Drain contractors must show the owner of a sewer what its wall and joints look like before they reline or dig. People can't enter these pipes. The contractor needs a tethered pipe inspection camera crawler. It is lowered by rope into a 1 m manhole chamber, turned to face the pipe, and driven in from a van. The operator wants the picture centred in the common bores and wants to look square at a joint all the way round. He pans again and again while driving, without stopping to unwind. Crawlers die in pipes, so it must also survive being dragged out.

It joins an existing reel: 100 m of 7 mm tether with two 1.5 mm² power cores, signal cores and a strength member.

The maker is a small equipment firm with CNC mills and lathes, sheet metal work, welding and an assembly bench. Local suppliers cast, mould, print, extrude, forge, cut gears, harden, grind and anodise.

| Target | Value |
|---|---|
| Volume | 60 a year |
| Camera on the pipe's axis | DN 400 to DN 600 |
| Must also pass | DN 300 |
| Length | at most 800 mm |
| Mass | at most 20 kg |
| Speed | at least 20 m/min |
| Tether drag to overcome | 80 N |
| Steering | turns on the spot on a chamber floor |
| Displaced joints | 20 mm step |
| View | square to the wall all round; one turn within 25 s |
| Recovery pull, backwards | 200 N |
| Supply at the reel | 60 V DC, 300 W |
| Sealing | IP68, 10 m of water |
| Temperature | -10 to 50 °C, outdoors, wet |
| Works cost | 9,000 euros aimed at; tooling at most 5,000 euros in all |

## Design

**Where the lens has to be**

I start with the pipe. A wheeled machine in a round bore rides up the sides, so the axis height depends on the tyre. I choose 155 mm tyres with an outer shoulder of 37.5 mm radius, whose centre lies 84.5 mm from the middle plane and 37.5 mm above the floor. In a pipe of radius R the axis then stands at 37.5 + √((R − 37.5)² − 84.5²). That is 176 mm in DN 400 and 286 mm in DN 600, so the camera must rise by 110 mm.

A vertical slide is the obvious lift. In DN 400 the underside of a 72 mm head is at 140 mm and my belly is at 33 mm. That leaves 107 mm for a 110 mm stroke and its guides, so it would have to telescope, with sliding seals in grit. A single swinging arm folds flat but points the camera at the roof unless another motor levels it. A parallelogram levels the head with one more bar. At 168 mm between pivots, over 3 to 75 degrees, it carries the lens from 166 to 319 mm. DN 600 needs only 50 degrees.

The arm needs somewhere to fold. I make the front of the body a fork: two gear cases with a 54 mm channel between them. Folded, the bars lie on a polyurethane pad, which keeps a hard landing off the lift's gears.

**Pushing, and turning on the spot**

I plan on 18 kg, or 177 N. The tether's 80 N needs a friction of 0.45 and 3.1 N m a side. Turning on a floor is harder. Each of six wheels carries 29 N and grips with 20.6 N at a friction of 0.7. The end wheels, 170 mm from the middle, must be dragged sideways, which they only allow while they also spin. So the motors must be able to spin the three wheels of a side: 3 × 20.6 × 0.0775 = 4.8 N m.

Tracks would touch a round pipe along their edges, while a domed tyre lies on the curve. I take six wheels rather than four because the middle pair carries the machine over a ridge that would ground its belly between axles 340 mm apart.

A motor at every wheel would be simple, but a suitable gearmotor is 93 mm long and a gear case is 27 mm wide. Six would also cost more than two. So two 26 mm brushed gearmotors lie lengthwise in the hull. Each gives 3.5 N m, and a 2.5:1 bevel pair brings about 8 N m to the rear axle after losses. That leaves 3 N m a side for seals and gears. At 52 rpm the speed is 25 m/min on the tyre's crown.

A chain to the other axles would need a tensioner in a room 11 mm deep. I use spur gears: 34 teeth of module 1.25 step 42.5 mm, so four steps make the axle pitch, and three idlers keep all wheels turning the same way. If one wheel takes a side's whole 9.5 N m peak, the tooth load is 9.5/0.02125 = 447 N, or about 107 MPa at the root of a 9 mm tooth. Case-hardened 16MnCr5 carries that easily.

**Holding the head up**

Because the head only translates, its place on the bracket doesn't matter to the lift torque. About 2 kg at 168 mm asks 3.3 N m. A 1 N m gearmotor and a 50:1 worm give 15 N m at the low efficiency of such a worm. The lead angle is 4.1 degrees, so friction above about 0.07 holds the arm without a brake. Shaking can bring a greased worm below that, so whether the arm creeps on a rough drive has to be tested before release.

That also means a collision can't drive the motor back. Slit bronze collars therefore grip the lift shaft and drive the bars by pins. They slip at 21 N m together, which limits the tooth force to 21/0.0313 = 670 N.

**Looking all round**

A cable loop in the head would be cheaper than a slip ring, but it has to unwind. I use a slip ring in line behind a hollow spindle. The camera tilts 110 degrees each way between two cheeks, so it sees past square. Both axes use the same 0.3 N m gearmotor. An 18:42 pair gives rotation 0.65 N m and 20 degrees a second, or 18 s a turn. 18:28 gives tilt 0.4 N m. The camera and fork are nearly balanced, so the need is mostly seal drag, which I estimate below 0.2 N m. Disc-spring clutches at 1 and 0.6 N m protect the gearheads. Two halogen lamps light ahead from the still part of the head. An LED ring turns with the camera and lights the wall.

The camera must also stand ahead of the tyres. In DN 600 the raised arm has swung back. With 35 mm from the arm's upper pivot to the head's turning seam, the camera would be 14 mm behind the tyres' front edge, and they would hide a strip of wall low on each side. I make it 55 mm: 14 mm to reach the edge, and 6 mm for tyres that give and bores over size. The lamp carrier then stands over the end of the folded level bar and would cut into it by 0.4 mm, so I mill 1.2 mm off its underside, which leaves 0.8 mm of air.

**Power through 100 m of tether**

The loop has 2 × 100 × 0.0175/1.5 = 2.3 Ω at 20 °C. Feeding the motors directly at 36 V could deliver at most 36²/(4 × 2.3) = 140 W, whatever the load. Wheels, lift and lights want about 210 W. I keep the reel's 60 V on the tether and put an isolated 36 V converter under the lid, which cools it. At 5 A it still sees 48 V.

The reel's 300 W are 5 A. Of these, 242 W reach the converter and about 224 W leave it. At their 2.9 A limit the wheel motors would take 2 × 2.9 × 36 = 209 W, and lift and lights up to 40 W more, which is about 345 W at the reel. So the controller lowers the wheel motors' voltage until both together take at most 180 W; with the other 40 W the reel gives about 4.9 A. At the limit each motor then gets 31 V instead of 36 V, and its 2 Ω winding keeps 6 V of that. The push stays, but the speed falls by a sixth, to about 20 m/min on a flat floor and 17 m/min in DN 300. The rated 8 N m takes 173 W and isn't slowed, and pulling the tether asks less than that.

The tether's pull must not reach its plug. A steel bridle ends in swaged stops that bear on the front of a clamp on the lid's tail. Three leads hang free behind the arm, with length for the whole stroke. At its top, two bends of 3.5 diameters and the straight between them ask about 194 mm of the head's lead and 243 mm of a lamp's; they have about 200 and 250 mm. Leads inside the arm would need a sealed passage at each pivot. The four kinds of socket have different keys.

**Keeping water out, at sixty a year**

A die-cast hull would use up the tooling money. A sand casting would still need every bearing seat milled and could leak through its pores. I mill the body from one 6061 billet, which carries the inner axle bearings, the idler pins and the seal grooves for lid and gear covers in one piece. Nearly everything else is cut from bar and plate, or bent from rod. Only the tyre has a mould. The shape follows: open pockets with cutter-sized corners, and flat faces with 1.5 mm cord squeezed 20% in 1.2 mm grooves.

Each axle is stainless 420, hardened under two back-to-back lip seals rated for 3 bar. The hull is filled with nitrogen. The head is filled to 0.8 bar absolute, so outside pressure closes its lips, dry gas keeps the window clear, and a pressure rise shows a leak.

**Putting it together and getting back in**

The lift is built in its own case and screwed into the channel. The motors go in through the lid opening as one unit, then the axles, gears and covers, board, lid and junction box. The head and lamps follow, and the wheels go on last, with one M5 screw each. To change a motor I take off the junction box and the lid, then the board and two fitted screws. The drive then swings up 25 degrees about the rear axles and lifts out, with wheels and gear covers in place.

**Check against the brief**

- Bores: DN 400 to 600 met; the lens is centred from about 382 to 663 mm. DN 300 is passed with 12 mm beside the wheel caps, but the lens sits 54 mm above the axis there.
- Length: met at about 708 mm. It can't go flat through a 600 mm manhole cover and must be tipped; to be tried.
- Mass: met at an estimated 18 kg, to be weighed.
- Lowering by rope: the sling's two M4 screws carry 177 N at 10 MPa of shear; how level the crawler hangs is to be tried.
- Speed: met; 25 m/min on a flat floor, and 21 m/min in DN 300, where the tyre runs on its smaller shoulder.
- Tether drag: the drive gives 2 × 8/0.0775 = 206 N, less what seals and gears take; grip on slime is to be tested.
- Turning on the spot: it sweeps 2 × 365 = 730 mm of the 1 m chamber, and the motors can spin the wheels at a friction of 0.7; the turn itself is to be tested.
- 20 mm step: the 33 mm belly clears it; climbing is to be tested.
- View: 110 degrees each way and 18 s a turn. Missed at two narrow strips low on the wall, where the front guard loop's 5 mm legs cross the picture. The rest of the wall is met up to about DN 609; in DN 600 the centred camera stands 6 mm ahead of the tyres. Any guard that reaches past the lens hides something, so I ask the buyer: may the operator look at these strips a second time, with the arm higher or lower?
- Recovery pull: 200 N puts 11 MPa of shear on the clamp's two M4 screws; the swaged stops are to be tested.
- Supply: met with the tether at 20 °C; about 4.6 A and 276 W at the reel at rated loads, and about 4.9 A and 294 W at peak push with lift and lights on, where the controller holds the wheel motors to 180 W. Missed at 50 °C: the loop then has 2.6 Ω, and the peak is about 5.1 A and 305 W. The controller's limit must come down to 175 W at most, and lower if the tether heats up on its drum.
- IP68 at 10 m, and the temperature range: to be tested.
- Cost: not costed, so neither the 9,000 euros nor the 5,000 for tooling is shown; the parts and the tyre's mould must be priced before release. Billet parts, one mould and two wheel motors instead of six serve it.

Some weak spots stay open. After the lift clutch slips, someone must run the sector to its stop and press the arm onto its rest by hand; I ask the buyer whether that can wait until the crawler is out. The free leads can snag, also while it is dragged out; a guard or tie that leaves them their slack has to be worked out. The wheels have no encoder, so distance must come from the reel; the buyer has to say whether it has a counter.

**Still open: the two strips behind the guard loop, and the wheel motors' power limit**

The buyer's answer about the guard loop holds up the release. The loop stays as drawn if he says yes. If he says no, a guard that keeps its legs out of the picture has to be worked out; the model that follows doesn't have one. The wheel motors' limit must also come down before release, for a tether at 50 °C; the model's notes still say 180 W.

design.py (build123d, millimetres) builds the pieces and their assembly, and ends with product, the parts list, where each made piece names the folder of its shop programs. Its other words: bodies: what moves as one, the first standing still; joins: how the copies of a body hold; joints: a tree, each at 0 in the pose drawn; loops: pins that close a linkage; couples: gears, screws, belts and cables; rolls: how it runs on the floor; cables: drawn only; order: each copy with the way it comes from, and how far; show: about six seconds of the product at work; along: threaded on before the wire is fixed; yearly: how many are made in a year; spec: the ratings, loads, sizes and flows of such a product; drives: what moves each axis; tools: tool points with their payload. Part 1 of 4:

FILE: design.py
"""Six-wheel tethered sewer inspection crawler with a parallelogram lift and a rotating, tilting camera head.

x runs to the rear, z up; the middle axle stands at x = 0. Round pieces are drawn about their own z axis.
"""

import math
from functools import cache

from build123d import *


# ---- Standards
PITCH = {2: 0.4, 2.5: 0.45, 3: 0.5, 4: 0.7, 5: 0.8}  # ISO metric coarse
CLEAR = {2: 2.4, 2.5: 2.9, 3: 3.4, 4: 4.5, 5: 5.5}  # ISO 273 clearance holes
CAP_HEAD = {2: (3.8, 1.5), 2.5: (4.5, 2), 3: (5.5, 2.5), 4: (7, 3), 5: (8.5, 4)}  # ISO 4762 head and key
SUNK_HEAD = 2.24  # ISO 10642 head, times the thread
LEAD_IN, HEAD_SINK = 0.4, 2.4  # chamfers of seats; counterbores of the covers
EDGE_BREAK = 0.3  # cut edges that a hand or a lead meets are broken so far, by the chamfer mill or by tumbling
CORD, GROOVE_W, GROOVE_DEEP = 1.5, 2, 1.2  # O-rings are squeezed 20%
LANDS = {"hold": 1.6, "gears": 1.2, "box": 1.8, "sump": 1.1, "cheek": 1}  # between a room and its O-ring's groove
KEY_SEAT = {3: (1.8, 1.4), 4: (2.5, 1.8)}  # DIN 6885 depth in shaft and hub
B6901, B6800, B6802, B6803, B608, MR148 = (12, 24, 6), (10, 19, 5), (15, 24, 5), (17, 26, 5), (8, 22, 7), (8, 14, 3.5)  # ball bearings
BACKLASH = {1.25: 0.08, 0.7: 0.05}  # by module
SLIDE_FIT, FLATS_FIT, PRESS_FIT, BUSH_FIT, END_PLAY = 0.02, 0.06, 0.03, 0.05, 0.1
RING_FIT, JOURNAL_FIT = 0.015, 0.01  # a ball bearing's seat is so much under size (N7) or over it (H7); a k5 journal so much over

# ---- Wheels; z of tyre, hub and cap counts from the wheel's inner face
TYRE_R, AXLE_PITCH, WHEEL_Y, WHEEL_W = 77.5, 170, 70, 52
AXLE_Z = TYRE_R
CROWN_Z, RIB_W, LUGS, LUG_H, LUG_SWEEP, SHOULDER_R = 13, 4, 18, 6.5, 14, 37.5
HUB_INNER_R, HUB_OUTER_R, HUB_CORE_R = 31, 24, 48
HUB_BORE, HUB_SEAT, HUB_RECESS, HUB_INNER_RECESS = 10, (10, 43), 22, 16
CAP_T, CAP_SCREW_Z = 3, 49.5

# ---- Body: two side gear cases and the hull between them, from one billet
BODY_END, RAIL_IN, RAIL_OUT, RAIL_H = 218, 27, 54, 56
RAIL_TOP = AXLE_Z + RAIL_H / 2
COVER_Y, COVER_END, COVER_T = 47.5, 201, 6.5
HULL_FRONT, BELLY_Z, BELLY_W = 15, 33, 66
RIM_Z, LID_T = 110.5, 6.5
DECK_Z = RIM_Z + LID_T
RAMP_X, CHANNEL_R = (-44, -27), 4.2
RIM_TAPER_X = 198
HOLD_X, HOLD_W, HOLD_R, HOLD_WALL = (21, 204), 57, 8.5, 28
FLOOR_Z, PAD_Z, PAD_X, BOARD_Z = 41, 48, 124, 94
CONVERTER_X, CONVERTER, CONVERTER_HOLES, CONVERTER_THREAD = 173.5, (58, 37, 12.7), (47.2, 26.2), 4  # quarter brick under the lid, which cools it
LID_SCREW_Y, LID_WINDOW_W = 41.5, 55
LID_SCREWS = [(x, s * LID_SCREW_Y) for x in (28, 189) for s in (-1, 1)] + [(212.5, 0)]
BOX_SCREWS = [(x, s * LID_SCREW_Y) for x in (64.5, 113.5) for s in (-1, 1)]
TAIL_END, TAIL_W = 284, 40
TETHER_D, BRIDLE_D, BRIDLE_Y, BRIDLE_END = 7, 4, 16, 346
CLAMP_X, CLAMP_SIZE, CLAMP_SCREW_Y, CLAMP_GRIP = 276, (16, 40, 9), 9, 5.8
TETHER_GRIP, BRIDLE_STOP = 6.3, (8, 9)  # the clamp flattens the tether by a tenth; stops swaged on the bridle bear on its front
CLAMP_GROOVES = [(0, TETHER_D + 1, TETHER_GRIP), *[(y, BRIDLE_D, (BRIDLE_STOP[0] + BRIDLE_D) / 2) for y in (-BRIDLE_Y, BRIDLE_Y)]]
LOOP_D, LOOP_Y, LOOP_Z, LOOP_IN, LOOP_OUT = 5, 48.5, 86.5, 14.5, {"front": 144, "rear": 122}
LOOP_CLAMP_X, LOOP_HOLE = 214, 5.2  # a set screw by the mouth bears on the whole rod, where it bends most
LOOP_SCREW_X, LOOP_DOG, LOOP_DIMPLE = 207, (2.5, 2), (2.7, 1.5)  # a second one's dog point (ISO 4028) stands in a dimple by the rod's end and takes the tow
LOOP_HOLE_Z = LOOP_Z + (LOOP_HOLE - LOOP_D) / 2  # the set screws press the rod onto the hole's floor
VALVE_Z, VALVE_THREAD, VALVE_SEAL = 88, 8, (8.1, 11.5, 1)  # M8 x 1
BAIL_AT, BAIL_LEAN, BAIL_LEG, BAIL_BARE = (-17, 111.5), 53, 56, 36
BAIL_EYE_T, BAIL_PIVOT, BAIL_RANGE = 2.5, (5, 3), (38, 120)  # the eyes swing on shoulder screws under wave washers

# ---- Side gear trains, nine gears a side
SIDE_M, SIDE_TEETH, SIDE_GEAR_Y, SIDE_GEAR_W = 1.25, 34, 38, 9
GEAR_STEP = SIDE_M * SIDE_TEETH
GEAR_ROOM_R, GEAR_FLOOR, WAIST_R = 23.25, 36.5, 8
INNER_BEARING_Y, OUTER_BEARING_Y = GEAR_FLOOR - B6901[2], 48.5
AXLE_X = (-AXLE_PITCH, 0, AXLE_PITCH)
IDLER_STEPS = (-3, -2, -1, 1, 2, 3)
IDLER_PIN, IDLER_PIN_Y, IDLER_BORE = (8, 20), 31, 12
IDLER_PIN_SEAT = IDLER_PIN[0] - PRESS_FIT  # the pins are ground under size (g6) to run in the bushes, so their press comes from the seat
COVER_SCREWS = [(e * x, s * 22) for x in (GEAR_STEP / 2, 2.5 * GEAR_STEP, 196) for e in (-1, 1) for s in (-1, 1)]
AXLE_D, GEAR_BORE, AXLE_COLLAR_D, AXLE_END, AXLE_THREAD, DRIVE_AXLE_START = 12, 14, 17, 112, 11, 4.5
GEAR_KEY_Y, HUB_KEY_Y, BEVEL_KEY_Y = 42, 89.5, 17.9
AXLE_KEYS = [(GEAR_BORE, 4, 8, GEAR_KEY_Y), (HUB_BORE, 3, 16, HUB_KEY_Y), (AXLE_D, 4, 20, BEVEL_KEY_Y)]  # shaft, width, length and place; the third on drive axles only
CARRIER_D, CARRIER_FLANGE, CARRIER_END, SEAL, SEAL_Y, CARRIER_RING_Z = 30, (34, 2), 69.3, (15, 24, 7), 55, 4.4

# ---- Wheel drive: two gear motors side by side and a 2.5:1 bevel pair each, whose pinion runs in two bearings of its own
BEVEL_M, BEVEL_TEETH, BEVEL_FACE, BEVEL_HUB_R = 1.25, (14, 35), 7, 11
MOTOR_Y, MOTOR_FACE_X, BEVEL_CLIP_Y, SPACER_T = 13.6, 125, 6.4, 2.5
DRIVE_PLATE_T, DRIVE_PLATE_EDGES, DRIVE_PLATE_SCREWS, DRIVE_PLATE_DOWEL_Z = 4, (-21, 16), (48, 24), -17  # heights count from the motors' axes
BRACKET_X, BRACKET_T, BRACKET_W, BRACKET_FOOT = MOTOR_FACE_X + DRIVE_PLATE_T, 18, 56, (38, 6)
BRACKET_SCREWS, BRACKET_SCREW_SINK, RETAINER_Z = [(135, 0), (159, 0)], 8, -7.5  # on the middle line, where a driver passes between the bevel wheels
FITTED_D, FITTED_IN, FITTED_HEAD = 5, 2, 9  # the screws' ground shoulders enter the hold's floor and locate the bracket, so no dowel stays in its way
DRIVE_SWING = 25  # with them out, the drive swings up about the rear axles and draws out through the lid's opening
PINION_BEARING_X = (BRACKET_X + 0.5, BRACKET_X + BRACKET_T - B6901[2])  # the small one floats, the large one takes the thrust
# can, gearhead and overall length, pilot and its height, shaft, its length and that of its flat, bolt circle, screws, thread
DRIVE_MOTOR = dict(d=26, gear=36, long=93, pilot=13, high=1.5, shaft=6, out=19, flat=16, circle=20, screws=4, thread=3)
LIFT_MOTOR = dict(d=22, gear=36, long=80, pilot=12, high=1.5, shaft=6, out=11, flat=7, circle=17, screws=3, thread=2)
HEAD_MOTOR = dict(d=16, gear=17, long=37, pilot=6, high=1, shaft=3, out=10, flat=3.5, circle=12, screws=2, thread=2)
BOARD_T, BOARD_X, BOARD_W = 1.6, (21.3, 142), 52
BOARD_SCREWS = [(x, s * y) for x, y in ((25, MOTOR_Y), (138, 20)) for s in (-1, 1)]
BOARD_WAYS = [(31, y) for y in (-MOTOR_Y, MOTOR_Y, 20.5)]
BOARD_PLUGS = {"left motor": (40.5, -13.5), "right motor": (40.5, -2.5), "lift": (45, 16), "left lamp": (75, -21), "head": (76, 0), "right lamp": (75, 21),
               "supply": (105.5, -20), "signal": (92, -21.5), "service": (94, 21.5)}

# ---- Junction box on the deck; z counts from the deck
BOX_X, BOX_WALL, BOX_H, BOX_W, BOX_EAVE, BOX_TOP_W, BOX_FOOT = (60, 118), 6, 54, 74, 34, 38, (2, 9)
SOCKET_THREAD, SOCKET_FLANGE = 16, 3  # M16 x 1
FRONT_SOCKETS, REAR_SOCKETS = [(0, 39), (-20.5, 18), (20.5, 18)], [(-20, 23), (20, 23)]
PLUG_LONG, PLUG_SHORT, SOCKET_CAP_L, PLUG_RIB_PITCH = 66, 46, 30, 4
SOCKET_KEY, SOCKET_MOUTH = (1.5, 1), (12, 6)
CODINGS = {"Head": (6, 80), "Lamp": (2, 125), "Tether": (7, 170), "Service": (3, 215)}  # pins, and the angle from the first key to the second: a plug enters its own socket only
LEAD_LOOP_AT, LEAD_LOOP_R = (89, 16), 14  # each lead lies in a service loop, so that the box lifts 70 off the lid with all of them plugged in
SUPPLY_PLUG, SUPPLY_NOSE, SUPPLY_AT = (5.2, 10.2, 8), (3.8, 8.8, 6), (3, 22)  # XT30 pair in the 60 V lead, mouth down on the rear wall

# ---- Lift: sizes count from the lift shaft
LIFT_AT, ARM_L, ARM_ANGLE, ARM_RANGE = (-33, 95), 168, 56, (3, 75)
LINK_OFFSET = (10.5, 16)  # from the lift bars' pivots to the level bar's
BAR_H, BAR_T, BAR_IN, BAR_WEB, BAR_FOOT_R = 14, 5.5, 10.75, 3, 9
BAR_OUT = BAR_IN + BAR_T
PIVOT_D, PIVOT_L, PIVOT_BUSH = 6, 6, (6, 8, 5)
WORM_M, WORM_RATIO, WORM_CENTRES, WORM_HELIX, WORM_L = 1.25, 50, 40, 4.1, 24  # self-locking
SECTOR_R = WORM_M * WORM_RATIO / 2 / math.cos(math.radians(WORM_HELIX))
WORM_R, WORM_LEAD = WORM_CENTRES - SECTOR_R, 2 * math.pi * SECTOR_R / WORM_RATIO
SECTOR_W, SECTOR_HALF, SECTOR_HUB_R, SECTOR_TURN, SECTOR_HEX = 10, 54, 9.5, 129, 13
SECTOR_GAPS = [(k + 0.5) * 360 / WORM_RATIO for k in range(-8, 8)]
CASE_END, CASE_BOTTOM, CASE_TOP, CASE_STEP = HULL_FRONT - LIFT_AT[0], -57, 13.5, -22
CASE_W, CASE_BASE_W, CASE_FLANGE, CASE_SLOT = 21, 32, (9, 49), (72, 12.4)
CASE_SCREWS = [(s * 20, z) for s in (-1, 1) for z in (-50, -29)]
SUMP_SCREWS, SUMP_T = [(e * 24, s * 12) for e in (-1, 1) for s in (-1, 1)], 3
LIFT_SHAFT_D, LIFT_SHAFT_END, LIFT_BUSH_D, LIFT_SEAL_Y = 12, 26.3, 17, 7.8
# The lift's slip clutch: beside each bar a slit bronze collar grips the round shaft and drives the bar by a pin
COLLAR_T, COLLAR_R, COLLAR_EAR, COLLAR_SLIT, COLLAR_SCREW_Y, COLLAR_SCREW_L = 8, 10, 18, 1, 12, 20
DRIVE_PIN, DRIVE_PIN_R, DRIVE_PIN_EYE_R = (6, 12), 15, 6.5
COLLAR_SPRING = (11, 5.3, 1.2, 1.45)  # two DIN 6796 washers face to face, drawn up from 1.55 each, give 1800 N; the two collars slip at 21 N m together
LIFT_CLIP_Y = BAR_OUT + COLLAR_T + END_PLAY
WORM_BEARING_X, MOTOR_FLANGE_L, HULL_PORT, CASE_SEAL_R = 37.5, 10, 22.5, 14.4
STOP_PIN, FLANGE_PILOT, FLANGE_PIN_Z, FLANGE_PIN_OUT, PORT_NOTCH = (2, 5), HULL_PORT - 0.08, 7.2, 1.1, (3, 6)
WORM_ROOM, WORM_RELIEF, SECTOR_ROOF, SECTOR_STOP = 22.5, 16, SECTOR_HUB_R + 0.8, 0.3
WORM_SHANK_R, WORM_TAIL, WORM_SLOT, WORM_BACKLASH = 6.8, WORM_BEARING_X + B6901[2] + 5, (4.1, 6.5), 0.1
SECTOR_ADDENDUM, SECTOR_ROOT_PLAY = 0.8 * WORM_M, 0.35  # stub teeth, and room under the worm's crest for the round that a ball mill leaves
REST_X, REST_FOOT, REST_W, REST_SCREW_Y, REST_PAD = -125, (76, 8), 40, 32, (10, 36, 3)  # the folded bars lie on this pad
REST_TOP = LIFT_AT[1] + (LIFT_AT[0] - REST_X - REST_PAD[0] / 2) * math.tan(math.radians(ARM_RANGE[0])) - BAR_H / 2 / math.cos(math.radians(ARM_RANGE[0]))
RAIL_BOTTOM = RAIL_TOP - RAIL_H

# ---- Head: z runs to the rear from the turning seam
HEAD_OFFSET, HEAD_R, HEAD_ROLL = (-55, 62), 36, 45  # seam from the lift bars' upper pivot, so far ahead that the tyres hide no wall in DN 600
RING_R, RING_W, FRONT_RING_Z, REAR_RING_Z = 39.5, 15, 7, 68
CARRIER_FLAT = 1.2  # milled off the lamp carrier's underside, which clears the folded level bar by 0.8
BRACKET_HALF, BRACKET_GAP, BRACKET_TOP, CLAMP_SCREW_AT, SLIT = 22, 16.7, 31, (-40, 9), 1.5
BRACKET_BORE, BRACKET_GAP_X = 2 * HEAD_R + 0.05, -8.5
HOUSING_L, HOUSING_BORE, CAP_Z, CAP_BORE, CAP_SCREWS_Z, GLAND_Z = 85, 64, 74, 66, 80.5, 98
CAP_MOUTH, CAP_STEP_Z = 67.5, 78  # the O-ring passes the screw holes without touching them
CAP_RELIEF, HEAD_VALVE_R = (58, 3), 21  # room behind the rotation motor's terminals; the head's fill valve
SPINDLE_SEAL, SPINDLE_SEAL_Z, HEAD_BEARING_Z, PLATE_Z, PLATE_T = (20, 30, 5), 0.5, (6, 16.5), 31, 3
HEAD_M, PINION_TEETH, ROTATION_TEETH, TILT_TEETH, PINION_W = 0.7, 18, 42, 28, 3.5
ROTATION_CENTRES, PINION_ROOM = HEAD_M * (PINION_TEETH + ROTATION_TEETH) / 2, (18, 7.5)
ROTATION_GEAR_W, SPINDLE_END, SPINDLE_BORE = 4.5, 30.5, 6
GAS_WAY_D, GAS_WAY_Z = 2.5, 13.75  # through the spindle's wall between its bearings: housing, fork and camera are one room
ROTOR_D, ROTOR_SLEEVE, ROTOR_SEAT = 5, (5, 7, 5), (6.8, 5.5)  # a silicone sleeve in the spindle's end drives the slip ring
INDEX_R, INDEX_ANGLE, INDEX_MAGNET, INDEX_SENSOR, INDEX_NOTCH = 24, 235, (4, 2), (4, 28), 3
PINION_BORE, PINION_FLAT, TILT_IDLER_BORE = HEAD_MOTOR["shaft"] + 0.05, HEAD_MOTOR["shaft"] / 3 + 0.025, 3.05
POST_R, POST_ANGLES, POST_L, SLIP_RING_SCREW_R = 24, (90, 210, 330), 25, 9.3
HEAD_BOARD_R, HEAD_BOARD_WAY, HEAD_BOARD_Z = 30, 5, PLATE_Z + PLATE_T + POST_L
HEAD_PLUGS = {"lead": (-13, 19), "slip ring": (13, 17.5), "motor": (24, 2), "index": (-14, -15.5)}
FORK_REAR, FORK_NOSE, FORK_FLAT, FORK_RAMP, FORK_SLOT, FORK_SLOT_END = -0.5, -91, 25, (-25, -16), 34, -27
TILT_Z, TILT_RANGE = -58, 110
TILT_STOP_R, TILT_STOP_WAY, TILT_STOP_NOSE = 12, (4, 2), (3, 2)
TILT_STOP_THREAD, TILT_STOP_HEAD, TILT_STOP_SLOT, TILT_STOP_SEAT = 4, (9, 2.5), 1, 7.2  # the head shuts an O-ring in its seat
TILT_TRAIN_Z = [TILT_Z + HEAD_M * ((TILT_TEETH + PINION_TEETH) / 2 + k * PINION_TEETH) for k in range(3)]
CHEEK_SEAT, CHEEK_FLOOR, CHEEK_COVER, CHEEK_COVER_W, TILT_MOTOR_X = 28.5, 24, -79, 42, 18
CHEEK_SCREWS = [(z, s * 17.5) for z in (-70, -24, -7) for s in (-1, 1)]
WIRE_ROOM_Z, WIRE_BORE, WIRE_WAY = -13.3, 3, (5, 3)
FORK_PLUG, FORK_PLUG_NOSE, FORK_SOCKET_W = (4.2, 10), (3, 3), 4.4
FORK_PLUG_AT = (-CHEEK_FLOOR - FORK_SOCKET_W / 2, 6.8, -34)  # plug and socket meet here, ahead of the tilt motor's way
TRUNNION_END, TRUNNION_SEAL, TRUNNION_SEAL_X, TRUNNION_WIPER, WIRE_TRUNNION_END = 6, (8, 12, 3), 20.2, (8.1, 16, 0.4), 26
TILT_STUB_END, CLUTCH_ROOM = 32.8, (17, 4.8)
CAMERA_W, CAMERA_H, CAMERA_SPLIT, CAMERA_BACK, CAMERA_FRONT, CAMERA_BORE = 33, 38, -8, 22, -23, 24
BEZEL_SCREW_PITCH, BEZEL_SCREW_Z, WINDOW = 23, -19.5, (26, 2)
BEZEL_STEP_Z, BEZEL_SEAM = CAMERA_SPLIT - 7, (2, 0.8)
MODULE_ROOM, MODULE_THREAD, BEZEL_SEAL_Z = (18.5, 8.5), 14, CAMERA_SPLIT + 2.2  # M14 x 0.5 for the camera's nose
MODULE_BACK, CAMERA_PLUG, CAMERA_PLUG_IN = 20, (5, 2.8, 5), 3
LED_RING, LED_ROOM, LED_WIRE = (14.2, 22.8, 2.8), (23, 3), (2, 9)  # round the lens, behind the window; its wires' hole and that hole's radius
LED_LEAD_D, LED_LEAD_R, LED_LEAD_BEND = 0.8, LED_WIRE[1] + 0.5, 2.5  # the twisted pair runs on beside the camera and turns onto its back

# ---- Slip clutches: the gear turns freely between two bronze washers on the shaft's flats, and a disc spring (DIN 2093) presses them
# the stub and its flats, the shoulder that it starts at, a washer's boss and flange, the gear's web, the spring and how far the nut squeezes it, the nut
ROTATION_CLUTCH = dict(stub=10, flats=9, seat=HEAD_BEARING_Z[1] + B6803[2] + END_PLAY, boss=(19.6, 0.4), flange=(22, 1), web=2, spring=(20, 10.2, 0.8, 1.35), squeeze=0.2, nut=(12, 2))  # 415 N, 1 N m
TILT_CLUTCH = dict(stub=6, flats=5, seat=CHEEK_FLOOR + END_PLAY, boss=(9.8, 0.4), flange=(16, 0.8), web=2.7, spring=(12.5, 6.2, 0.7, 1), squeeze=0.13, nut=(8, 2))  # 395 N, 0.6 N m
CLUTCH_PITCH, CLUTCH_PLAY = 0.75, 0.05

# ---- Lamps: z runs to the rear from the bezel's face
LAMP_AT, LAMP_R, LAMP_BEZEL_L, LAMP_L = (49.5, 35.5), 24.5, 18, 89
LAMP_NECK_D, LAMP_NECK_Z, LAMP_WAIST_R, LAMP_EYE_R, LAMP_THREAD = 27, 30, 15, 17, 45  # M45 x 1
LAMP_GLASS, LAMP_FACE_Z, BULB_Z, HOLDER_Z, LAMP_LEAD_D = (42, 3), 6.6, 5.2, 33, 5  # MR11 bulb with GU4 pins
LAMP_TAIL_Z, LAMP_TAIL_D = 72, 22  # the tail is the gland's screw
LAMP_GLAND_THREAD, LAMP_GLAND_THREAD_Z, LAMP_GLAND_PINS = 16, 64, (2.5, 4, 7.8)  # M16 x 1; holes for a pin spanner and their radius
LAMP_BUSH, LAMP_BUSH_Z, LAMP_BUSH_SQUEEZE = (LAMP_LEAD_D, 12, 10), 50, 1

# ---- Hanging leads; each leaves the head in a quarter turn, and has the length to keep 3.5 diameters of bend over the lift's whole stroke
HEAD_LEAD_D, LEAD_BEND = 6, 4.5  # the turn's radius in diameters
LEAD_WAYS = {"head": (45, (-55, 24, 194)), "left lamp": (45, (-54, -20, 205)), "right lamp": (0, (-53, 38, 180))}  # the turn's lean toward the right side, and the foremost point of the slack

DOWN = (Align.CENTER, Align.CENTER, Align.MAX)
UP = (Align.CENTER, Align.CENTER, Align.MIN)
SIDES = (-1, 1)
X, Y, Z, FRONT, BELOW = (1, 0, 0), (0, 1, 0), (0, 0, 1), (-1, 0, 0), (0, 0, -1)


# ================================================================ Features used on many pieces
def polar(radius, degrees):
    return radius * math.cos(math.radians(degrees)), radius * math.sin(math.radians(degrees))


def on_side(side, x=0, y=0, z=AXLE_Z, turn=0):
    """A place on the left (-1) or right (1) side whose z axis points outward."""
    return Plane((x, side * y, z), x_dir=(-side, 0, 0), z_dir=(0, side, 0)).location * Rot(0, 0, turn)


def along_x(x, y, z, way=1, turn=0):
    """A place whose z axis points along +x or -x."""
    return Plane((x, y, z), x_dir=(0, way, 0), z_dir=(way, 0, 0)).location * Rot(0, 0, turn)


def on_cheek(side, x, z, y=0, turn=0):
    """A place on the fork or the camera whose z axis points out of that cheek."""
    return Plane((side * x, y, z), x_dir=(0, 0, 1), z_dir=(side, 0, 0)).location * Rot(0, 0, turn)


def outline(plane, *corners):
    """A polygon; a corner's third number is its chamfer, or, if negative, its radius."""
    points = []
    for before, corner, after in zip(corners[-1:] + corners, corners, corners[1:] + corners[:1]):
        here = Vector(corner[:2])
        if len(corner) > 2 and corner[2] > 0:
            points += [here + (Vector(other[:2]) - here).normalized() * corner[2] for other in (before, after)]
        else:
            points.append(here)
    with BuildSketch(plane, mode=Mode.PRIVATE) as shape:
        with BuildLine():
            Polyline(*points, close=True)
        make_face()
        for u, v, size in (c for c in corners if len(c) > 2 and c[2] < 0):
            fillet(shape.vertices().sort_by_distance((u, v, 0))[0], -size)
    return shape.sketch


def half_section(*corners):
    """The (radius, z) outline of a turned piece."""
    return outline(Plane.XZ, *corners)


def seal_groove(bore, middle, shaft_r=None):
    """The corners of an O-ring groove on a shaft that runs in that bore, by rising z."""
    top, floor = shaft_r or bore / 2 - 0.05, bore / 2 - GROOVE_DEEP
    return (top, middle - GROOVE_W / 2), (floor, middle - GROOVE_W / 2), (floor, middle + GROOVE_W / 2), (top, middle + GROOVE_W / 2)


def hole(d, depth):
    Cylinder(d / 2, depth, align=DOWN, mode=Mode.SUBTRACT)


def seat(d, depth):
    """A reamed or bored hole with its lead-in."""
    hole(d, depth)
    Cone(d / 2, d / 2 + LEAD_IN, LEAD_IN, align=DOWN, mode=Mode.SUBTRACT)


def reamed(d, depth):
    """A blind dowel hole, drilled a little deeper than the reamer goes."""
    hole(d, depth)
    hole(round(d - 0.2, 1), depth + 0.6)


def tapped(d, depth):
    """A blind thread, drilled three pitches deeper."""
    hole(d, depth)
    hole(round(d - PITCH[d], 2), depth + 3 * PITCH[d])


def counterbored(d, head_depth, depth):
    hole(CLEAR[d], depth)
    hole(round(CAP_HEAD[d][0] + 0.5, 1), head_depth)


def countersunk(d, depth):
    hole(CLEAR[d], depth)
    Cone(CLEAR[d] / 2, SUNK_HEAD * d / 2, (SUNK_HEAD * d - CLEAR[d]) / 2, align=DOWN, mode=Mode.SUBTRACT)


def shaft_keyway(shaft, width, length, middle):
    """The floor of a keyway on the +x side of a shaft."""
    with BuildSketch(Plane.YZ.offset(shaft / 2 - KEY_SEAT[width][0]), mode=Mode.PRIVATE) as floor:
        with Locations((0, middle)):
            SlotOverall(length, width, rotation=90)
    return floor.sketch


def hub_keyway(bore, width, length):
    Box(bore / 2 + KEY_SEAT[width][1], width, length, align=(Align.MIN, Align.CENTER, Align.CENTER), mode=Mode.SUBTRACT)


@cache
def band(shape, land, width):
    """The strip of that width whose middle line runs round a pocket, a land and half a groove away."""
    with BuildSketch(mode=Mode.PRIVATE) as strip:
        add(shape(land + (GROOVE_W + width) / 2))
        add(shape(land + (GROOVE_W - width) / 2), mode=Mode.SUBTRACT)
    return strip.sketch


def rounded_room(x0, x1, width, radius, grow):
    with BuildSketch(mode=Mode.PRIVATE) as room:
        with Locations(((x0 + x1) / 2, 0)):
            RectangleRounded(x1 - x0 + 2 * grow, width + 2 * grow, radius + grow)
    return room.sketch


def hold_room(grow=0):
    return rounded_room(*HOLD_X, HOLD_W, HOLD_R, grow)


def box_room(grow=0):
    return rounded_room(BOX_X[0] + BOX_WALL, BOX_X[1] - BOX_WALL, BOX_W - 2 * BOX_WALL, 6.5, grow)


def sector_room(grow=0):
    with BuildSketch(mode=Mode.PRIVATE) as room:
        SlotOverall(CASE_SLOT[0] + 2 * grow, CASE_SLOT[1] + 2 * grow)
    return room.sketch


@cache
def gear_room(grow=0):
    with BuildSketch(mode=Mode.PRIVATE) as room:
        with GridLocations(GEAR_STEP, 0, 9, 1):
            Circle(GEAR_ROOM_R + grow)
        fillet([v for v in room.vertices() if abs(v.Y) > 1], WAIST_R - grow)
    return room.sketch


def cheek_room(grow=0):
    """The gear and wire pocket in a cheek; its x is the head's z."""
    front, rear = 11.3 + grow, 8.3 + grow
    lean = math.degrees(math.acos((front - rear) / (WIRE_ROOM_Z - TILT_Z)))
    (a, b), (c, d) = polar(front, lean), polar(rear, lean)
    with BuildSketch(mode=Mode.PRIVATE) as room:
        with BuildLine():
            ThreePointArc((TILT_Z + a, b), (TILT_Z - front, 0), (TILT_Z + a, -b))
            Line((TILT_Z + a, -b), (WIRE_ROOM_Z + c, -d))
            ThreePointArc((WIRE_ROOM_Z + c, -d), (WIRE_ROOM_Z + rear, 0), (WIRE_ROOM_Z + c, d))
            Line((WIRE_ROOM_Z + c, d), (TILT_Z + a, b))
        make_face()
    return room.sketch


def flank(module, teeth, backlash):
    """Radius and half angle of a 20 degree involute tooth at its root, where the involute starts, at its middle and at its tip."""
    pitch_r = module * teeth / 2
    base, root, tip = pitch_r * math.cos(math.radians(20)), pitch_r - 1.25 * module, pitch_r + module

    def involute(r):
        angle = math.acos(min(base / r, 1))
        return math.tan(angle) - angle

    start = max(base, root + 0.1)
    half = (math.pi * module / 2 - backlash) / (2 * pitch_r) + involute(pitch_r)
    return [(r, math.degrees(half - involute(r))) for r in (root, start, 0.6 * start + 0.4 * tip, tip)]


@cache
def gear_outline(module, teeth, backlash):
    """Spur teeth, the first on +x."""
    form, step = flank(module, teeth, backlash), 360 / teeth
    rise, fall = ([polar(r, hand * half) for r, half in form] for hand in SIDES)
    with BuildLine(mode=Mode.PRIVATE) as tooth:
        for points in (rise, fall):
            Line(*points[:2])
            ThreePointArc(*points[1:])
        ThreePointArc(rise[-1], (form[-1][0], 0), fall[-1])
        ThreePointArc(fall[0], polar(form[0][0], step / 2), polar(form[0][0], step - form[0][1]))
    return Face(Wire([edge.rotate(Axis.Z, k * step) for k in range(teeth) for edge in tooth.edges()]))


def meshed(turn, teeth, mate_teeth, toward):
    """The turn of a gear that lies in the direction toward from its mate."""
    return toward + 180 + 180 / teeth - (turn - toward) * mate_teeth / teeth


def motor_holes(motor):
    return [polar(motor["circle"] / 2, (45 if motor["screws"] == 4 else 0) + k * 360 / motor["screws"]) for k in range(motor["screws"])]


# ================================================================ Chassis
def deck_outline(z, front, *tail):
    half = [(front, COVER_Y), (RIM_TAPER_X, COVER_Y), *tail]
    return outline(Plane.XY.offset(z), *[(c[0], -c[1], *c[2:]) for c in half], *half[::-1])


def make_body():
    with BuildPart() as body:
        with Locations((0, 0, AXLE_Z)):
            Box(2 * BODY_END, 2 * RAIL_OUT, RAIL_H)
        with Locations(((HULL_FRONT + BODY_END) / 2, 0, BELLY_Z)):
            Box(BODY_END - HULL_FRONT, BELLY_W, RAIL_H, align=UP)
        extrude(deck_outline(RAIL_TOP, HULL_FRONT, (BODY_END, COVER_Y + RIM_TAPER_X - BODY_END)), RIM_Z - RAIL_TOP, dir=Z)
        extrude(outline(Plane.XZ, (RAMP_X[0], RAIL_TOP), (HULL_FRONT, RAIL_TOP), (HULL_FRONT, DECK_Z), (RAMP_X[1], DECK_Z)), COVER_Y, both=True)
        extrude(rounded_room(-2 * BODY_END, HULL_FRONT, 2 * RAIL_IN, CHANNEL_R, 0), DECK_Z, mode=Mode.SUBTRACT)  # the channel into which the arm folds
        chamfer([edge for edge in body.edges().filter_by(Axis.Z).group_by(Axis.X)[0] if abs(edge.center().Y) < COVER_Y], EDGE_BREAK)  # its mouth
        # the hold for motors and board
        extrude(Pos(0, 0, BOARD_Z) * hold_room(), RIM_Z, mode=Mode.SUBTRACT)
        for end, floor in ((HOLD_X[1], PAD_Z), (PAD_X, FLOOR_Z)):
            extrude(Pos(0, 0, floor) * rounded_room(HOLD_WALL, end, HOLD_W, HOLD_R, 0), RIM_Z, mode=Mode.SUBTRACT)
        extrude(Pos(0, 0, RIM_Z) * band(hold_room, LANDS["hold"], GROOVE_W), -GROOVE_DEEP, mode=Mode.SUBTRACT)
        with Locations(*[(x, y, RIM_Z) for x, y in LID_SCREWS + BOX_SCREWS]):
            tapped(4, 9.5)
        with Locations(*[(x, y, BOARD_Z) for x, y in BOARD_SCREWS[:2]]):
            tapped(3, 5.5)
        with Locations(*[(x, y, PAD_Z) for x, y in BRACKET_SCREWS]):
            tapped(4, FITTED_IN + 8.1)
            reamed(FITTED_D + SLIDE_FIT, FITTED_IN + 0.5)
        with Locations(*[Location((REST_X, s * REST_SCREW_Y, RAIL_BOTTOM), (180, 0, 0)) for s in SIDES]):
            tapped(4, 9.5)
        with Locations(along_x(HULL_FRONT, 0, LIFT_AT[1], -1)):
            with Locations(*CASE_SCREWS):
                tapped(4, 8)
            with Locations((0, -WORM_CENTRES)):
                seat(HULL_PORT, HOLD_WALL - HULL_FRONT + 1)
            with Locations((HULL_PORT / 2, -WORM_CENTRES)):  # for the motor flange's pin
                hole(*PORT_NOTCH)
        with Locations(along_x(BODY_END, 0, VALVE_Z)):
            hole(VALVE_THREAD, BODY_END - HOLD_X[1] + 1)
        for side in SIDES:
            face, floor = on_side(side, y=COVER_Y), on_side(side, y=GEAR_FLOOR)
            with Locations(face):
                Box(2 * COVER_END, 2 * RAIL_H, COVER_T, align=UP, mode=Mode.SUBTRACT)
                with Locations(*COVER_SCREWS):
                    tapped(4, 9.5)
            extrude(floor * gear_room(), COVER_Y - GEAR_FLOOR, mode=Mode.SUBTRACT)
            extrude(face * band(gear_room, LANDS["gears"], GROOVE_W), -GROOVE_DEEP, mode=Mode.SUBTRACT)
            for x in AXLE_X:
                with Locations(on_side(side, x, GEAR_FLOOR)):
                    seat(B6901[1] + RING_FIT, B6901[2])
                    hole(B6901[1] - 4, B6901[2] + (3 if x == AXLE_PITCH else 1))  # clears the inner ring; the rear one opens into the hold
            with Locations(floor):
                with Locations(*[(k * GEAR_STEP, 0) for k in IDLER_STEPS]):
                    seat(IDLER_PIN_SEAT, GEAR_FLOOR - IDLER_PIN_Y)
                    reamed(IDLER_PIN_SEAT, GEAR_FLOOR - IDLER_PIN_Y)
            with Locations(on_side(side, BAIL_AT[0], COVER_Y, BAIL_AT[1])):
                tapped(4, 8)
            for end in SIDES:
                with Locations(along_x(end * BODY_END, side * LOOP_Y, LOOP_HOLE_Z, end)):
                    hole(LOOP_HOLE, LOOP_IN)
                with Locations(*[(end * x, side * LOOP_Y, RAIL_TOP) for x in (LOOP_SCREW_X, LOOP_CLAMP_X)]):
                    hole(4.5, 8)
                    hole(4, RAIL_TOP - LOOP_HOLE_Z)
    return body.part


def make_gear_cover():
    with BuildPart() as cover:
        Box(2 * COVER_END - 0.4, RAIL_H, COVER_T, align=UP)
        chamfer(cover.edges().group_by(Axis.Z)[-1], 1)
        with Locations(*[(x, y, COVER_T) for x, y in COVER_SCREWS]):
            counterbored(4, HEAD_SINK, COVER_T)
        with Locations(*[Location((x, 0), (180, 0, 0)) for x in AXLE_X]):
            hole(CARRIER_FLANGE[0] + 0.4, CARRIER_FLANGE[1])
            with Locations((0, 0, -CARRIER_FLANGE[1])):
                seat(CARRIER_D, COVER_T)
        with Locations(*[Location((k * GEAR_STEP, 0), (180, 0, 0)) for k in IDLER_STEPS]):  # the idler pins locate the cover
            seat(IDLER_PIN[0] + 0.1, IDLER_PIN_Y + IDLER_PIN[1] - COVER_Y + 0.5)
    return cover.part


def make_seal_carrier():
    """Pressed into the cover from inside, up to its flange and over an O-ring; holds the outer bearing and two shaft seals back to back."""
    r, (flange, t), end, step = (CARRIER_D + PRESS_FIT) / 2, CARRIER_FLANGE, CARRIER_END - COVER_Y, SEAL_Y - COVER_Y
    bore, floor = (B6802[1] + RING_FIT + PRESS_FIT / 3) / 2, OUTER_BEARING_Y + B6802[2] + END_PLAY - COVER_Y  # a third of the press reaches the bore
    with BuildPart() as carrier:
        revolve(half_section((bore, 0, LEAD_IN), (flange / 2, 0), (flange / 2, t), (r, t), *seal_groove(CARRIER_D, CARRIER_RING_Z, r), (r, COVER_T + 1), (r - 1, COVER_T + 2), (r - 1, end, 0.5),
                             (SEAL[1] / 2, end, 0.6), (SEAL[1] / 2, step), (10.5, step), (10.5, floor), (bore, floor)), Axis.Z)
    return carrier.part


def axle_seats():
    """Diameter, start and end of what is ground: inner journal, the gear's press seat, outer journal, and the hardened land of the seals."""
    land = OUTER_BEARING_Y + B6802[2] + 0.5
    return [(AXLE_D + JOURNAL_FIT, INNER_BEARING_Y, GEAR_FLOOR), (GEAR_BORE + PRESS_FIT, GEAR_FLOOR, SIDE_GEAR_Y + SIDE_GEAR_W),
            (B6802[0] + JOURNAL_FIT, OUTER_BEARING_Y, land), (SEAL[0] - SLIDE_FIT, land, WHEEL_Y + HUB_SEAT[0])]


def axle_section(driven, stock=0):
    """z counts from the robot's middle."""
    (inner, start, floor), (gear, _, collar), (outer, _, step), (land, _, shoulder) = ((d / 2 + stock, a, b) for d, a, b in axle_seats())
    r, hub_r, a, b = (AXLE_D - SLIDE_FIT) / 2, (HUB_BORE - SLIDE_FIT) / 2, BEVEL_CLIP_Y, BEVEL_CLIP_Y + 1.1  # DIN 471 groove for 12
    nose = [(0, DRIVE_AXLE_START), (r, DRIVE_AXLE_START, LEAD_IN), (r, a), (5.75, a), (5.75, b), (r, b), (r, start), (inner, start)] if driven else [(0, start), (inner, start, LEAD_IN + stock)]
    return half_section(*nose, (inner, floor), (gear, floor, 0.2 + stock), (gear, collar), (AXLE_COLLAR_D / 2, collar), (AXLE_COLLAR_D / 2, OUTER_BEARING_Y), (outer, OUTER_BEARING_Y), (outer, step),
                        (land, step), (land, shoulder, 0.5 + stock), (hub_r, shoulder), (hub_r, AXLE_END, 0.5), (0, AXLE_END))


def axle(driven):
    with BuildPart() as shaft:
        revolve(axle_section(driven), Axis.Z)
        for keyway in AXLE_KEYS[:3 if driven else 2]:
            extrude(shaft_keyway(*keyway), AXLE_D, mode=Mode.SUBTRACT)
        with Locations((0, 0, AXLE_END)):
            tapped(5, AXLE_THREAD)
    return shaft.part


def make_axle():
    return axle(driven=False)


def make_drive_axle():
    return axle(driven=True)


def make_axle_gear():
    """Pressed up to the axle's collar; the press carries the torque, and the key backs it."""
    with BuildPart() as gear:
        extrude(gear_outline(SIDE_M, SIDE_TEETH, BACKLASH[SIDE_M]), SIDE_GEAR_W, dir=Z)
        with Locations((0, 0, SIDE_GEAR_W)):
            seat(GEAR_BORE, SIDE_GEAR_W)
        hub_keyway(GEAR_BORE, 4, 4 * SIDE_GEAR_W)
    return gear.part


def make_idler():
    low, high = GEAR_FLOOR + 0.2 - SIDE_GEAR_Y, COVER_Y - 0.2 - SIDE_GEAR_Y
    with BuildPart() as gear:
        extrude(gear_outline(SIDE_M, SIDE_TEETH, BACKLASH[SIDE_M]), SIDE_GEAR_W, dir=Z)
        with Locations((0, 0, high)):
            Cylinder(9, high - low, align=DOWN)
            seat(IDLER_BORE, high - low)
    return gear.part


def make_bevel_spacer():
    """Sets the bevel wheel's mesh from the inner bearing."""
    with BuildPart() as spacer:
        revolve(half_section((AXLE_D / 2 + 0.05, 0), (7.7, 0), (7.7, SPACER_T), (AXLE_D / 2 + 0.05, SPACER_T)), Axis.Z)
    return spacer.part


def make_motor_bracket():
    """A block across the hold for both pinions' bearings, screwed down ahead of the mesh and behind it; its z is the motors' axis, its y points up."""
    top, bottom, (foot_l, foot_h) = BOARD_Z - AXLE_Z, PAD_Z - AXLE_Z, BRACKET_FOOT
    with BuildPart() as bracket:
        extrude(outline(Plane.YZ, (bottom, 0), (top, 0), (top, BRACKET_T), (bottom + foot_h, BRACKET_T), (bottom + foot_h, foot_l), (bottom, foot_l)), BRACKET_W / 2, both=True)
        with Locations((0, 0, BRACKET_T)):
            with GridLocations(2 * MOTOR_Y, 0, 2, 1):
                seat(B6901[1] + RING_FIT, B6901[2])
                with Locations((0, 0, -B6901[2])):
                    seat(B6800[1] + RING_FIT, BRACKET_T)
            with Locations((0, RETAINER_Z)):
                tapped(3, 6)
        with Locations(Rot(180, 0, 0)):
            with GridLocations(*DRIVE_PLATE_SCREWS, 2, 2):
                tapped(3, 6.8)
            with Locations(*[(s * MOTOR_Y, -DRIVE_PLATE_DOWEL_Z) for s in SIDES]):
                reamed(3, 5)
        with Locations(Plane((0, top, -BRACKET_X), x_dir=(0, 0, 1), z_dir=(0, 1, 0))):
            with Locations(*BRACKET_SCREWS):
                hole(FITTED_D + SLIDE_FIT, top - bottom)
            with Locations(BRACKET_SCREWS[0]):
                hole(FITTED_HEAD + 0.5, BRACKET_SCREW_SINK)
            with Locations(*BOARD_SCREWS[2:]):
                tapped(3, 5.5)
    return bracket.part


def make_drive_plate():
    """Carries both motors, and is dowelled to the bracket so that their shafts enter the pinions without strain."""
    low, high = DRIVE_PLATE_EDGES
    with BuildPart() as plate:
        with Locations((0, (low + high) / 2)):
            Box(BRACKET_W, high - low, DRIVE_PLATE_T, align=UP)
        with Locations((0, 0, DRIVE_PLATE_T)):
            with GridLocations(2 * MOTOR_Y, 0, 2, 1):
                hole(DRIVE_MOTOR["pilot"] + 0.05, DRIVE_PLATE_T)
                with Locations(*motor_holes(DRIVE_MOTOR)):
                    countersunk(3, DRIVE_PLATE_T)
                with Locations((0, DRIVE_PLATE_DOWEL_Z)):
                    seat(3 + SLIDE_FIT, DRIVE_PLATE_T)
            with GridLocations(*DRIVE_PLATE_SCREWS, 2, 2):
                hole(CLEAR[3], DRIVE_PLATE_T)
    return plate.part


def make_drive_board():
    with BuildPart() as board:
        extrude(rounded_room(*BOARD_X, BOARD_W, 6.5, 0), BOARD_T)
        with Locations(*[(x, y, BOARD_T) for x, y in BOARD_SCREWS]):
            hole(3.2, BOARD_T)
        with BuildSketch():  # open notches, so that the motor leads keep their plugs when the board comes out
            for x, y in BOARD_WAYS[:2]:
                SlotCenterPoint((x, math.copysign(BOARD_W / 2, y)), (x, y), 4)
        extrude(amount=BOARD_T, mode=Mode.SUBTRACT)
    return board.part


def make_deck_lid():
    with BuildPart() as lid:
        extrude(deck_outline(0, HULL_FRONT + 0.3, (COVER_Y + RIM_TAPER_X - TAIL_W / 2, TAIL_W / 2, -12), (TAIL_END, TAIL_W / 2)), LID_T, dir=Z)
        chamfer(lid.edges().group_by(Axis.Z)[-1], 0.8)
        extrude(rounded_room(BOX_X[0] + BOX_WALL, BOX_X[1] - BOX_WALL, LID_WINDOW_W, 6.5, 0), LID_T, mode=Mode.SUBTRACT)  # inside both seals
        with Locations((0, 0, LID_T)):
            with Locations(*LID_SCREWS):
                counterbored(4, HEAD_SINK, LID_T)
            with Locations(*BOX_SCREWS):
                hole(CLEAR[4], LID_T)
            with Locations(*[(CLAMP_X, s * CLAMP_SCREW_Y) for s in SIDES]):
                hole(4, LID_T)
        with Locations(Location((CONVERTER_X, 0), (180, 0, 0))):
            with GridLocations(*CONVERTER_HOLES, 2, 2):
                tapped(2.5, CONVERTER_THREAD)
    return lid.part


def make_tether_clamp():
    """Holds the tether and both ends of its bridle on the lid's tail, so that the plug carries no pull."""
    length, width, height = CLAMP_SIZE
    with BuildPart() as clamp:
        Box(length, width, height, align=UP)
        chamfer(clamp.edges().group_by(Axis.Z)[-1], 0.8)
        with BuildSketch(Plane.YZ):
            for y, across, deep in CLAMP_GROOVES:
                with Locations((y, 0)):
                    SlotOverall(2 * deep, across, rotation=90)
        extrude(amount=length, both=True, mode=Mode.SUBTRACT)
        with Locations(*[(0, s * CLAMP_SCREW_Y, height) for s in SIDES]):
            counterbored(4, height - CLAMP_GRIP, height)
    return clamp.part


def make_junction_box():
    half = [(COVER_Y, 0), (COVER_Y, BOX_FOOT[0]), (BOX_W / 2, BOX_FOOT[1], -6.2), (BOX_W / 2, BOX_EAVE), (BOX_TOP_W / 2, BOX_H)]
    with BuildPart() as box:
        extrude(outline(Plane.YZ.offset(BOX_X[0]), *half, *[(-c[0], *c[1:]) for c in half[::-1]]), BOX_X[1] - BOX_X[0], dir=X)
        extrude(box_room(), BOX_EAVE - 2, mode=Mode.SUBTRACT)
        extrude(rounded_room(BOX_X[0] + BOX_WALL, BOX_X[1] - BOX_WALL, BOX_TOP_W - 4, 6.5, 0), BOX_H - 5, mode=Mode.SUBTRACT)
        extrude(band(box_room, LANDS["box"], GROOVE_W), GROOVE_DEEP, mode=Mode.SUBTRACT)
        with Locations(*[(x, y, BOX_EAVE) for x, y in BOX_SCREWS]):
            counterbored(4, BOX_EAVE - BOX_FOOT[0], BOX_EAVE)
        with Locations(*[along_x(BOX_X[0], y, z, -1) for y, z in FRONT_SOCKETS], *[along_x(BOX_X[1], y, z) for y, z in REAR_SOCKETS]):
            hole(SOCKET_THREAD, BOX_WALL + 3)
    return box.part


LOOP_DIMPLE_PLACES = [Pos(LOOP_SCREW_X - BODY_END, s * LOOP_Y, LOOP_D / 2) for s in SIDES]


def guard_loop(reach):
    with BuildPart() as loop:
        with BuildLine():
            Line((-LOOP_IN, -LOOP_Y), (reach - LOOP_Y, -LOOP_Y))
            ThreePointArc((reach - LOOP_Y, -LOOP_Y), (reach, 0), (reach - LOOP_Y, LOOP_Y))
            Line((reach - LOOP_Y, LOOP_Y), (-LOOP_IN, LOOP_Y))
        with BuildSketch(Plane.YZ.offset(-LOOP_IN)):
            with Locations((-LOOP_Y, 0)):
                Circle(LOOP_D / 2)
        sweep()
        with Locations(*LOOP_DIMPLE_PLACES):
            hole(*LOOP_DIMPLE)
    return loop.part


def make_front_loop():
    return guard_loop(LOOP_OUT["front"])


def make_rear_loop():
    return guard_loop(LOOP_OUT["rear"])


# ================================================================ Wheels
HUB_SKIN = [(HUB_INNER_R, 0), (HUB_INNER_R, 7), (HUB_CORE_R, 7), (HUB_CORE_R, 25), (HUB_OUTER_R, 43), (HUB_OUTER_R, WHEEL_W)]


def make_hub():
    recess = HUB_INNER_RECESS / 2
    with BuildPart() as hub:
        revolve(half_section((recess, 0, 0.5), *HUB_SKIN, (HUB_RECESS / 2, WHEEL_W, 0.5), (HUB_RECESS / 2, HUB_SEAT[1]), (HUB_BORE / 2, HUB_SEAT[1]),
                             (HUB_BORE / 2, HUB_SEAT[0], 0.3), (recess, HUB_SEAT[0])), Axis.Z)
        hub_keyway(HUB_BORE, 3, 4 * WHEEL_W)
    return hub.part


def tyre_section(crown_r, inner_r, cheek):
    """A small inner shoulder, the crown, and a full outer shoulder that lies on the pipe's curve."""
    return half_section((0, 0), (crown_r, 0, -inner_r), (crown_r, cheek, WHEEL_W - cheek - SHOULDER_R), (0, cheek))


def lug_pattern(start, widths, sweep_back, turn):
    """A ring of curved bars that widen outward, seen along the axle."""
    radii, bends = (start, (start + TYRE_R) / 2, TYRE_R + 2), (sweep_back, 0.7 * sweep_back, 0)
    with BuildSketch(mode=Mode.PRIVATE) as bars:
        for k in range(LUGS):
            a, b = ([polar(r, turn + k * 360 / LUGS + bend + way * math.degrees(w / 2 / r)) for r, w, bend in zip(radii, widths, bends)] for way in SIDES)
            with BuildLine():
                ThreePointArc(*a)
                ThreePointArc(*b)
                Line(a[0], b[0])
                Line(a[2], b[2])
            make_face()
    return bars.sketch


def tyre_skin():
    """The inner and the outer row of lugs are staggered and meet in a rib at the mould's parting."""
    with BuildPart(mode=Mode.PRIVATE) as skin:
        extrude(Pos(0, 0, CROWN_Z) * lug_pattern(HUB_OUTER_R + 2, (3.5, 7, 11.5), LUG_SWEEP, 90), WHEEL_W, dir=Z)
        extrude(Pos(0, 0, CROWN_Z) * lug_pattern(58, (7, 9.5, 11.5), LUG_SWEEP / 3, 90 + 180 / LUGS), WHEEL_W, dir=BELOW)
        with Locations((0, 0, CROWN_Z)):
            Cylinder(TYRE_R + 3, RIB_W)
            Cylinder(HUB_OUTER_R + 3, WHEEL_W, align=UP)  # the bead under the cap
        revolve(tyre_section(TYRE_R, CROWN_Z - 1.5, WHEEL_W), Axis.Z, mode=Mode.INTERSECT)
        revolve(tyre_section(TYRE_R - LUG_H, 7, WHEEL_W - 3.5), Axis.Z)
    return skin.part


def make_tyre():
    """Vulcanised onto its hub."""
    with BuildPart() as tyre:
        add(tyre_skin())
        revolve(half_section((0, 0), *HUB_SKIN, (0, WHEEL_W)), Axis.Z, mode=Mode.SUBTRACT)
    return tyre.part

def make_wheel_cap():
    boss = HUB_SEAT[1] + 1
    with BuildPart() as cap:
        revolve(half_section((CLEAR[5] / 2, boss), (HUB_RECESS / 2 - 0.1, boss, 0.5), (HUB_RECESS / 2 - 0.1, WHEEL_W), (HUB_OUTER_R, WHEEL_W), (HUB_OUTER_R, WHEEL_W + CAP_T, 1),
                             (8, WHEEL_W + CAP_T, 1), (8, CAP_SCREW_Z), (CLEAR[5] / 2, CAP_SCREW_Z)), Axis.Z)
    return cap.part


# ================================================================ Lift
def make_lift_case():
    """The sealed worm case in the channel, about the lift shaft."""
    (flange_t, flange_w), worm_z = CASE_FLANGE, -WORM_CENTRES
    with BuildPart() as case:
        extrude(outline(Plane.XZ, (-40, CASE_STEP, -6.5), (-CASE_END, CASE_STEP), (-CASE_END, CASE_BOTTOM), (CASE_END, CASE_BOTTOM), (CASE_END, CASE_STEP), (40, CASE_STEP, -6.5),
                        (40, 5), (LINK_OFFSET[0] + 10, CASE_TOP - 1, -6.5), (LINK_OFFSET[0] + 4, LINK_OFFSET[1] + 5.5),
                        (LINK_OFFSET[0] - 4, LINK_OFFSET[1] + 5.5), (LINK_OFFSET[0] - 9, CASE_TOP, -6.5), (-18, CASE_TOP), (-40, 5)), CASE_W / 2, both=True)
        with Locations((0, 0, CASE_BOTTOM)):
            Box(2 * CASE_END, CASE_BASE_W, CASE_STEP - CASE_BOTTOM, align=UP)
        extrude(outline(Plane.XY.offset(CASE_BOTTOM), (CASE_END - flange_t, -flange_w / 2), (CASE_END, -flange_w / 2, 1.6), (CASE_END, flange_w / 2, 1.6), (CASE_END - flange_t, flange_w / 2)),
                CASE_STEP - CASE_BOTTOM, dir=Z)
        extrude(Pos(0, 0, SECTOR_STOP) * sector_room(), CASE_BOTTOM - SECTOR_STOP, mode=Mode.SUBTRACT)  # its roof stops the sector 0.6 degrees past each end of the stroke
        with BuildSketch():
            SlotOverall(34, CASE_SLOT[1])
        extrude(amount=SECTOR_ROOF, mode=Mode.SUBTRACT)
        extrude(Pos(0, 0, CASE_BOTTOM) * band(sector_room, LANDS["sump"], GROOVE_W), GROOVE_DEEP, mode=Mode.SUBTRACT)
        with Locations(*[Location((x, y, CASE_BOTTOM), (180, 0, 0)) for x, y in SUMP_SCREWS]):
            tapped(3, 6)
        with Locations(*[on_side(s, 0, CASE_W / 2, 0) for s in SIDES]):
            seat(LIFT_BUSH_D, CASE_W / 2)
        with Locations(on_side(1, LINK_OFFSET[0], CASE_W / 2, LINK_OFFSET[1])):
            hole(5, CASE_W)
        with Locations(along_x(CASE_END, 0, 0)):
            with Locations(*CASE_SCREWS):
                hole(CLEAR[4], flange_t)
            with Locations((0, worm_z)):
                seat(B6901[1] - RING_FIT, CASE_END - WORM_BEARING_X)
                hole(WORM_ROOM, CASE_END + WORM_BEARING_X)
                hole(B608[1] - RING_FIT, CASE_END + WORM_BEARING_X + B608[2])
                hole(WORM_RELIEF, CASE_END + WORM_BEARING_X + B608[2] + 1)
        with BuildSketch(Plane.YZ.offset(CASE_END)):
            with Locations((0, worm_z)):
                Circle(CASE_SEAL_R + GROOVE_W / 2)
                Circle(CASE_SEAL_R - GROOVE_W / 2, mode=Mode.SUBTRACT)
        extrude(amount=-GROOVE_DEEP, mode=Mode.SUBTRACT)
    return case.part


def make_sump_plate():
    with BuildPart() as plate:
        Box(2 * CASE_END - 4, CASE_BASE_W, SUMP_T, align=DOWN)
        with Locations(*SUMP_SCREWS):
            countersunk(3, SUMP_T)
    return plate.part


def worm_section(stock=0):
    tip, nose, front, rear = WORM_R + WORM_M, -WORM_BEARING_X - B608[2], (B608[0] - SLIDE_FIT) / 2 + stock, (B6901[0] - SLIDE_FIT) / 2 + stock
    return half_section((0, nose), (front, nose, LEAD_IN + stock), (front, -WORM_BEARING_X), (5.5, -WORM_BEARING_X), (5.5, 2 - WORM_BEARING_X), (WORM_SHANK_R, 2 - WORM_BEARING_X),
                        (WORM_SHANK_R, -WORM_L / 2), (tip, -WORM_L / 2, 1.5), (tip, WORM_L / 2, 1.5), (WORM_SHANK_R, WORM_L / 2), (WORM_SHANK_R, WORM_BEARING_X),
                        (rear, WORM_BEARING_X), (rear, WORM_TAIL, 0.5 + stock), (0, WORM_TAIL))


def make_worm():
    """One right-hand start, hardened; a slot in its tail takes the flats of the motor's shaft, 1 short of their shoulder."""
    tip, root = WORM_R + WORM_M, WORM_R - 1.25 * WORM_M
    half_gap = [WORM_LEAD / 4 + WORM_BACKLASH / 2 + (r - WORM_R) * math.tan(math.radians(20)) for r in (root, tip + 0.2)]
    with BuildPart(mode=Mode.PRIVATE) as groove:
        with BuildLine():
            Helix(WORM_LEAD, WORM_LEAD, WORM_R)
        sweep(half_section((root, -half_gap[0]), (tip + 0.2, -half_gap[1]), (tip + 0.2, half_gap[1]), (root, half_gap[0])), is_frenet=True)
    with BuildPart() as worm:
        revolve(worm_section(), Axis.Z)
        for k in range(-4, 4):
            add(Pos(0, 0, k * WORM_LEAD) * groove.part, mode=Mode.SUBTRACT)
        with Locations((0, 0, WORM_TAIL)):
            Box(WORM_SLOT[0], 2 * WORM_SHANK_R, WORM_SLOT[1], align=DOWN, mode=Mode.SUBTRACT)
    return worm.part


def sector_blank():
    tip = SECTOR_R + SECTOR_ADDENDUM
    with BuildPart(mode=Mode.PRIVATE) as blank:
        with BuildSketch() as plan:
            with BuildLine():
                ThreePointArc(polar(tip, -SECTOR_HALF), (tip, 0), polar(tip, SECTOR_HALF))
                Polyline(polar(tip, SECTOR_HALF), (0, 0), polar(tip, -SECTOR_HALF))
            make_face()
            Circle(SECTOR_HUB_R)
            fillet([v for v in plan.vertices() if 0 < v.X < SECTOR_HUB_R], 3.2)
        extrude(amount=SECTOR_W / 2, both=True)
        with Locations((0, 0, SECTOR_W / 2)):
            seat(SECTOR_HEX - 0.2, SECTOR_W)
        with Locations(Location((0, 0, -SECTOR_W / 2), (180, 0, 0))):
            seat(SECTOR_HEX - 0.2, SECTOR_W)
    return blank.part


def throat_flank(z, hand):
    """Root, foot, middle and tip of the flank that the worm's thread rolls out in the sector's plane at that z."""
    slant, rise, crest = math.tan(math.radians(20)), WORM_LEAD / (2 * math.pi), WORM_R + WORM_M
    deepest, highest, points = math.sqrt(crest ** 2 - z ** 2), WORM_R - WORM_M, []
    for height in (deepest, (deepest + highest) / 2, highest):  # from the worm's axis
        r, depth = math.hypot(height, z), height - WORM_R
        along = hand * (WORM_LEAD / 4 + BACKLASH[WORM_M] / 2 - (r - WORM_R) * slant) + rise * math.asin(z / r)
        touch = depth / (hand * slant * height / r + rise * z / r ** 2)  # here the flank's normal meets the pitch point
        points.append(Vector(SECTOR_R - depth, touch).rotate(Axis.Z, math.degrees((along - touch) / SECTOR_R)))
    return [Vector(WORM_CENTRES - math.sqrt((crest + SECTOR_ROOT_PLAY) ** 2 - z ** 2), points[0].Y), *points]
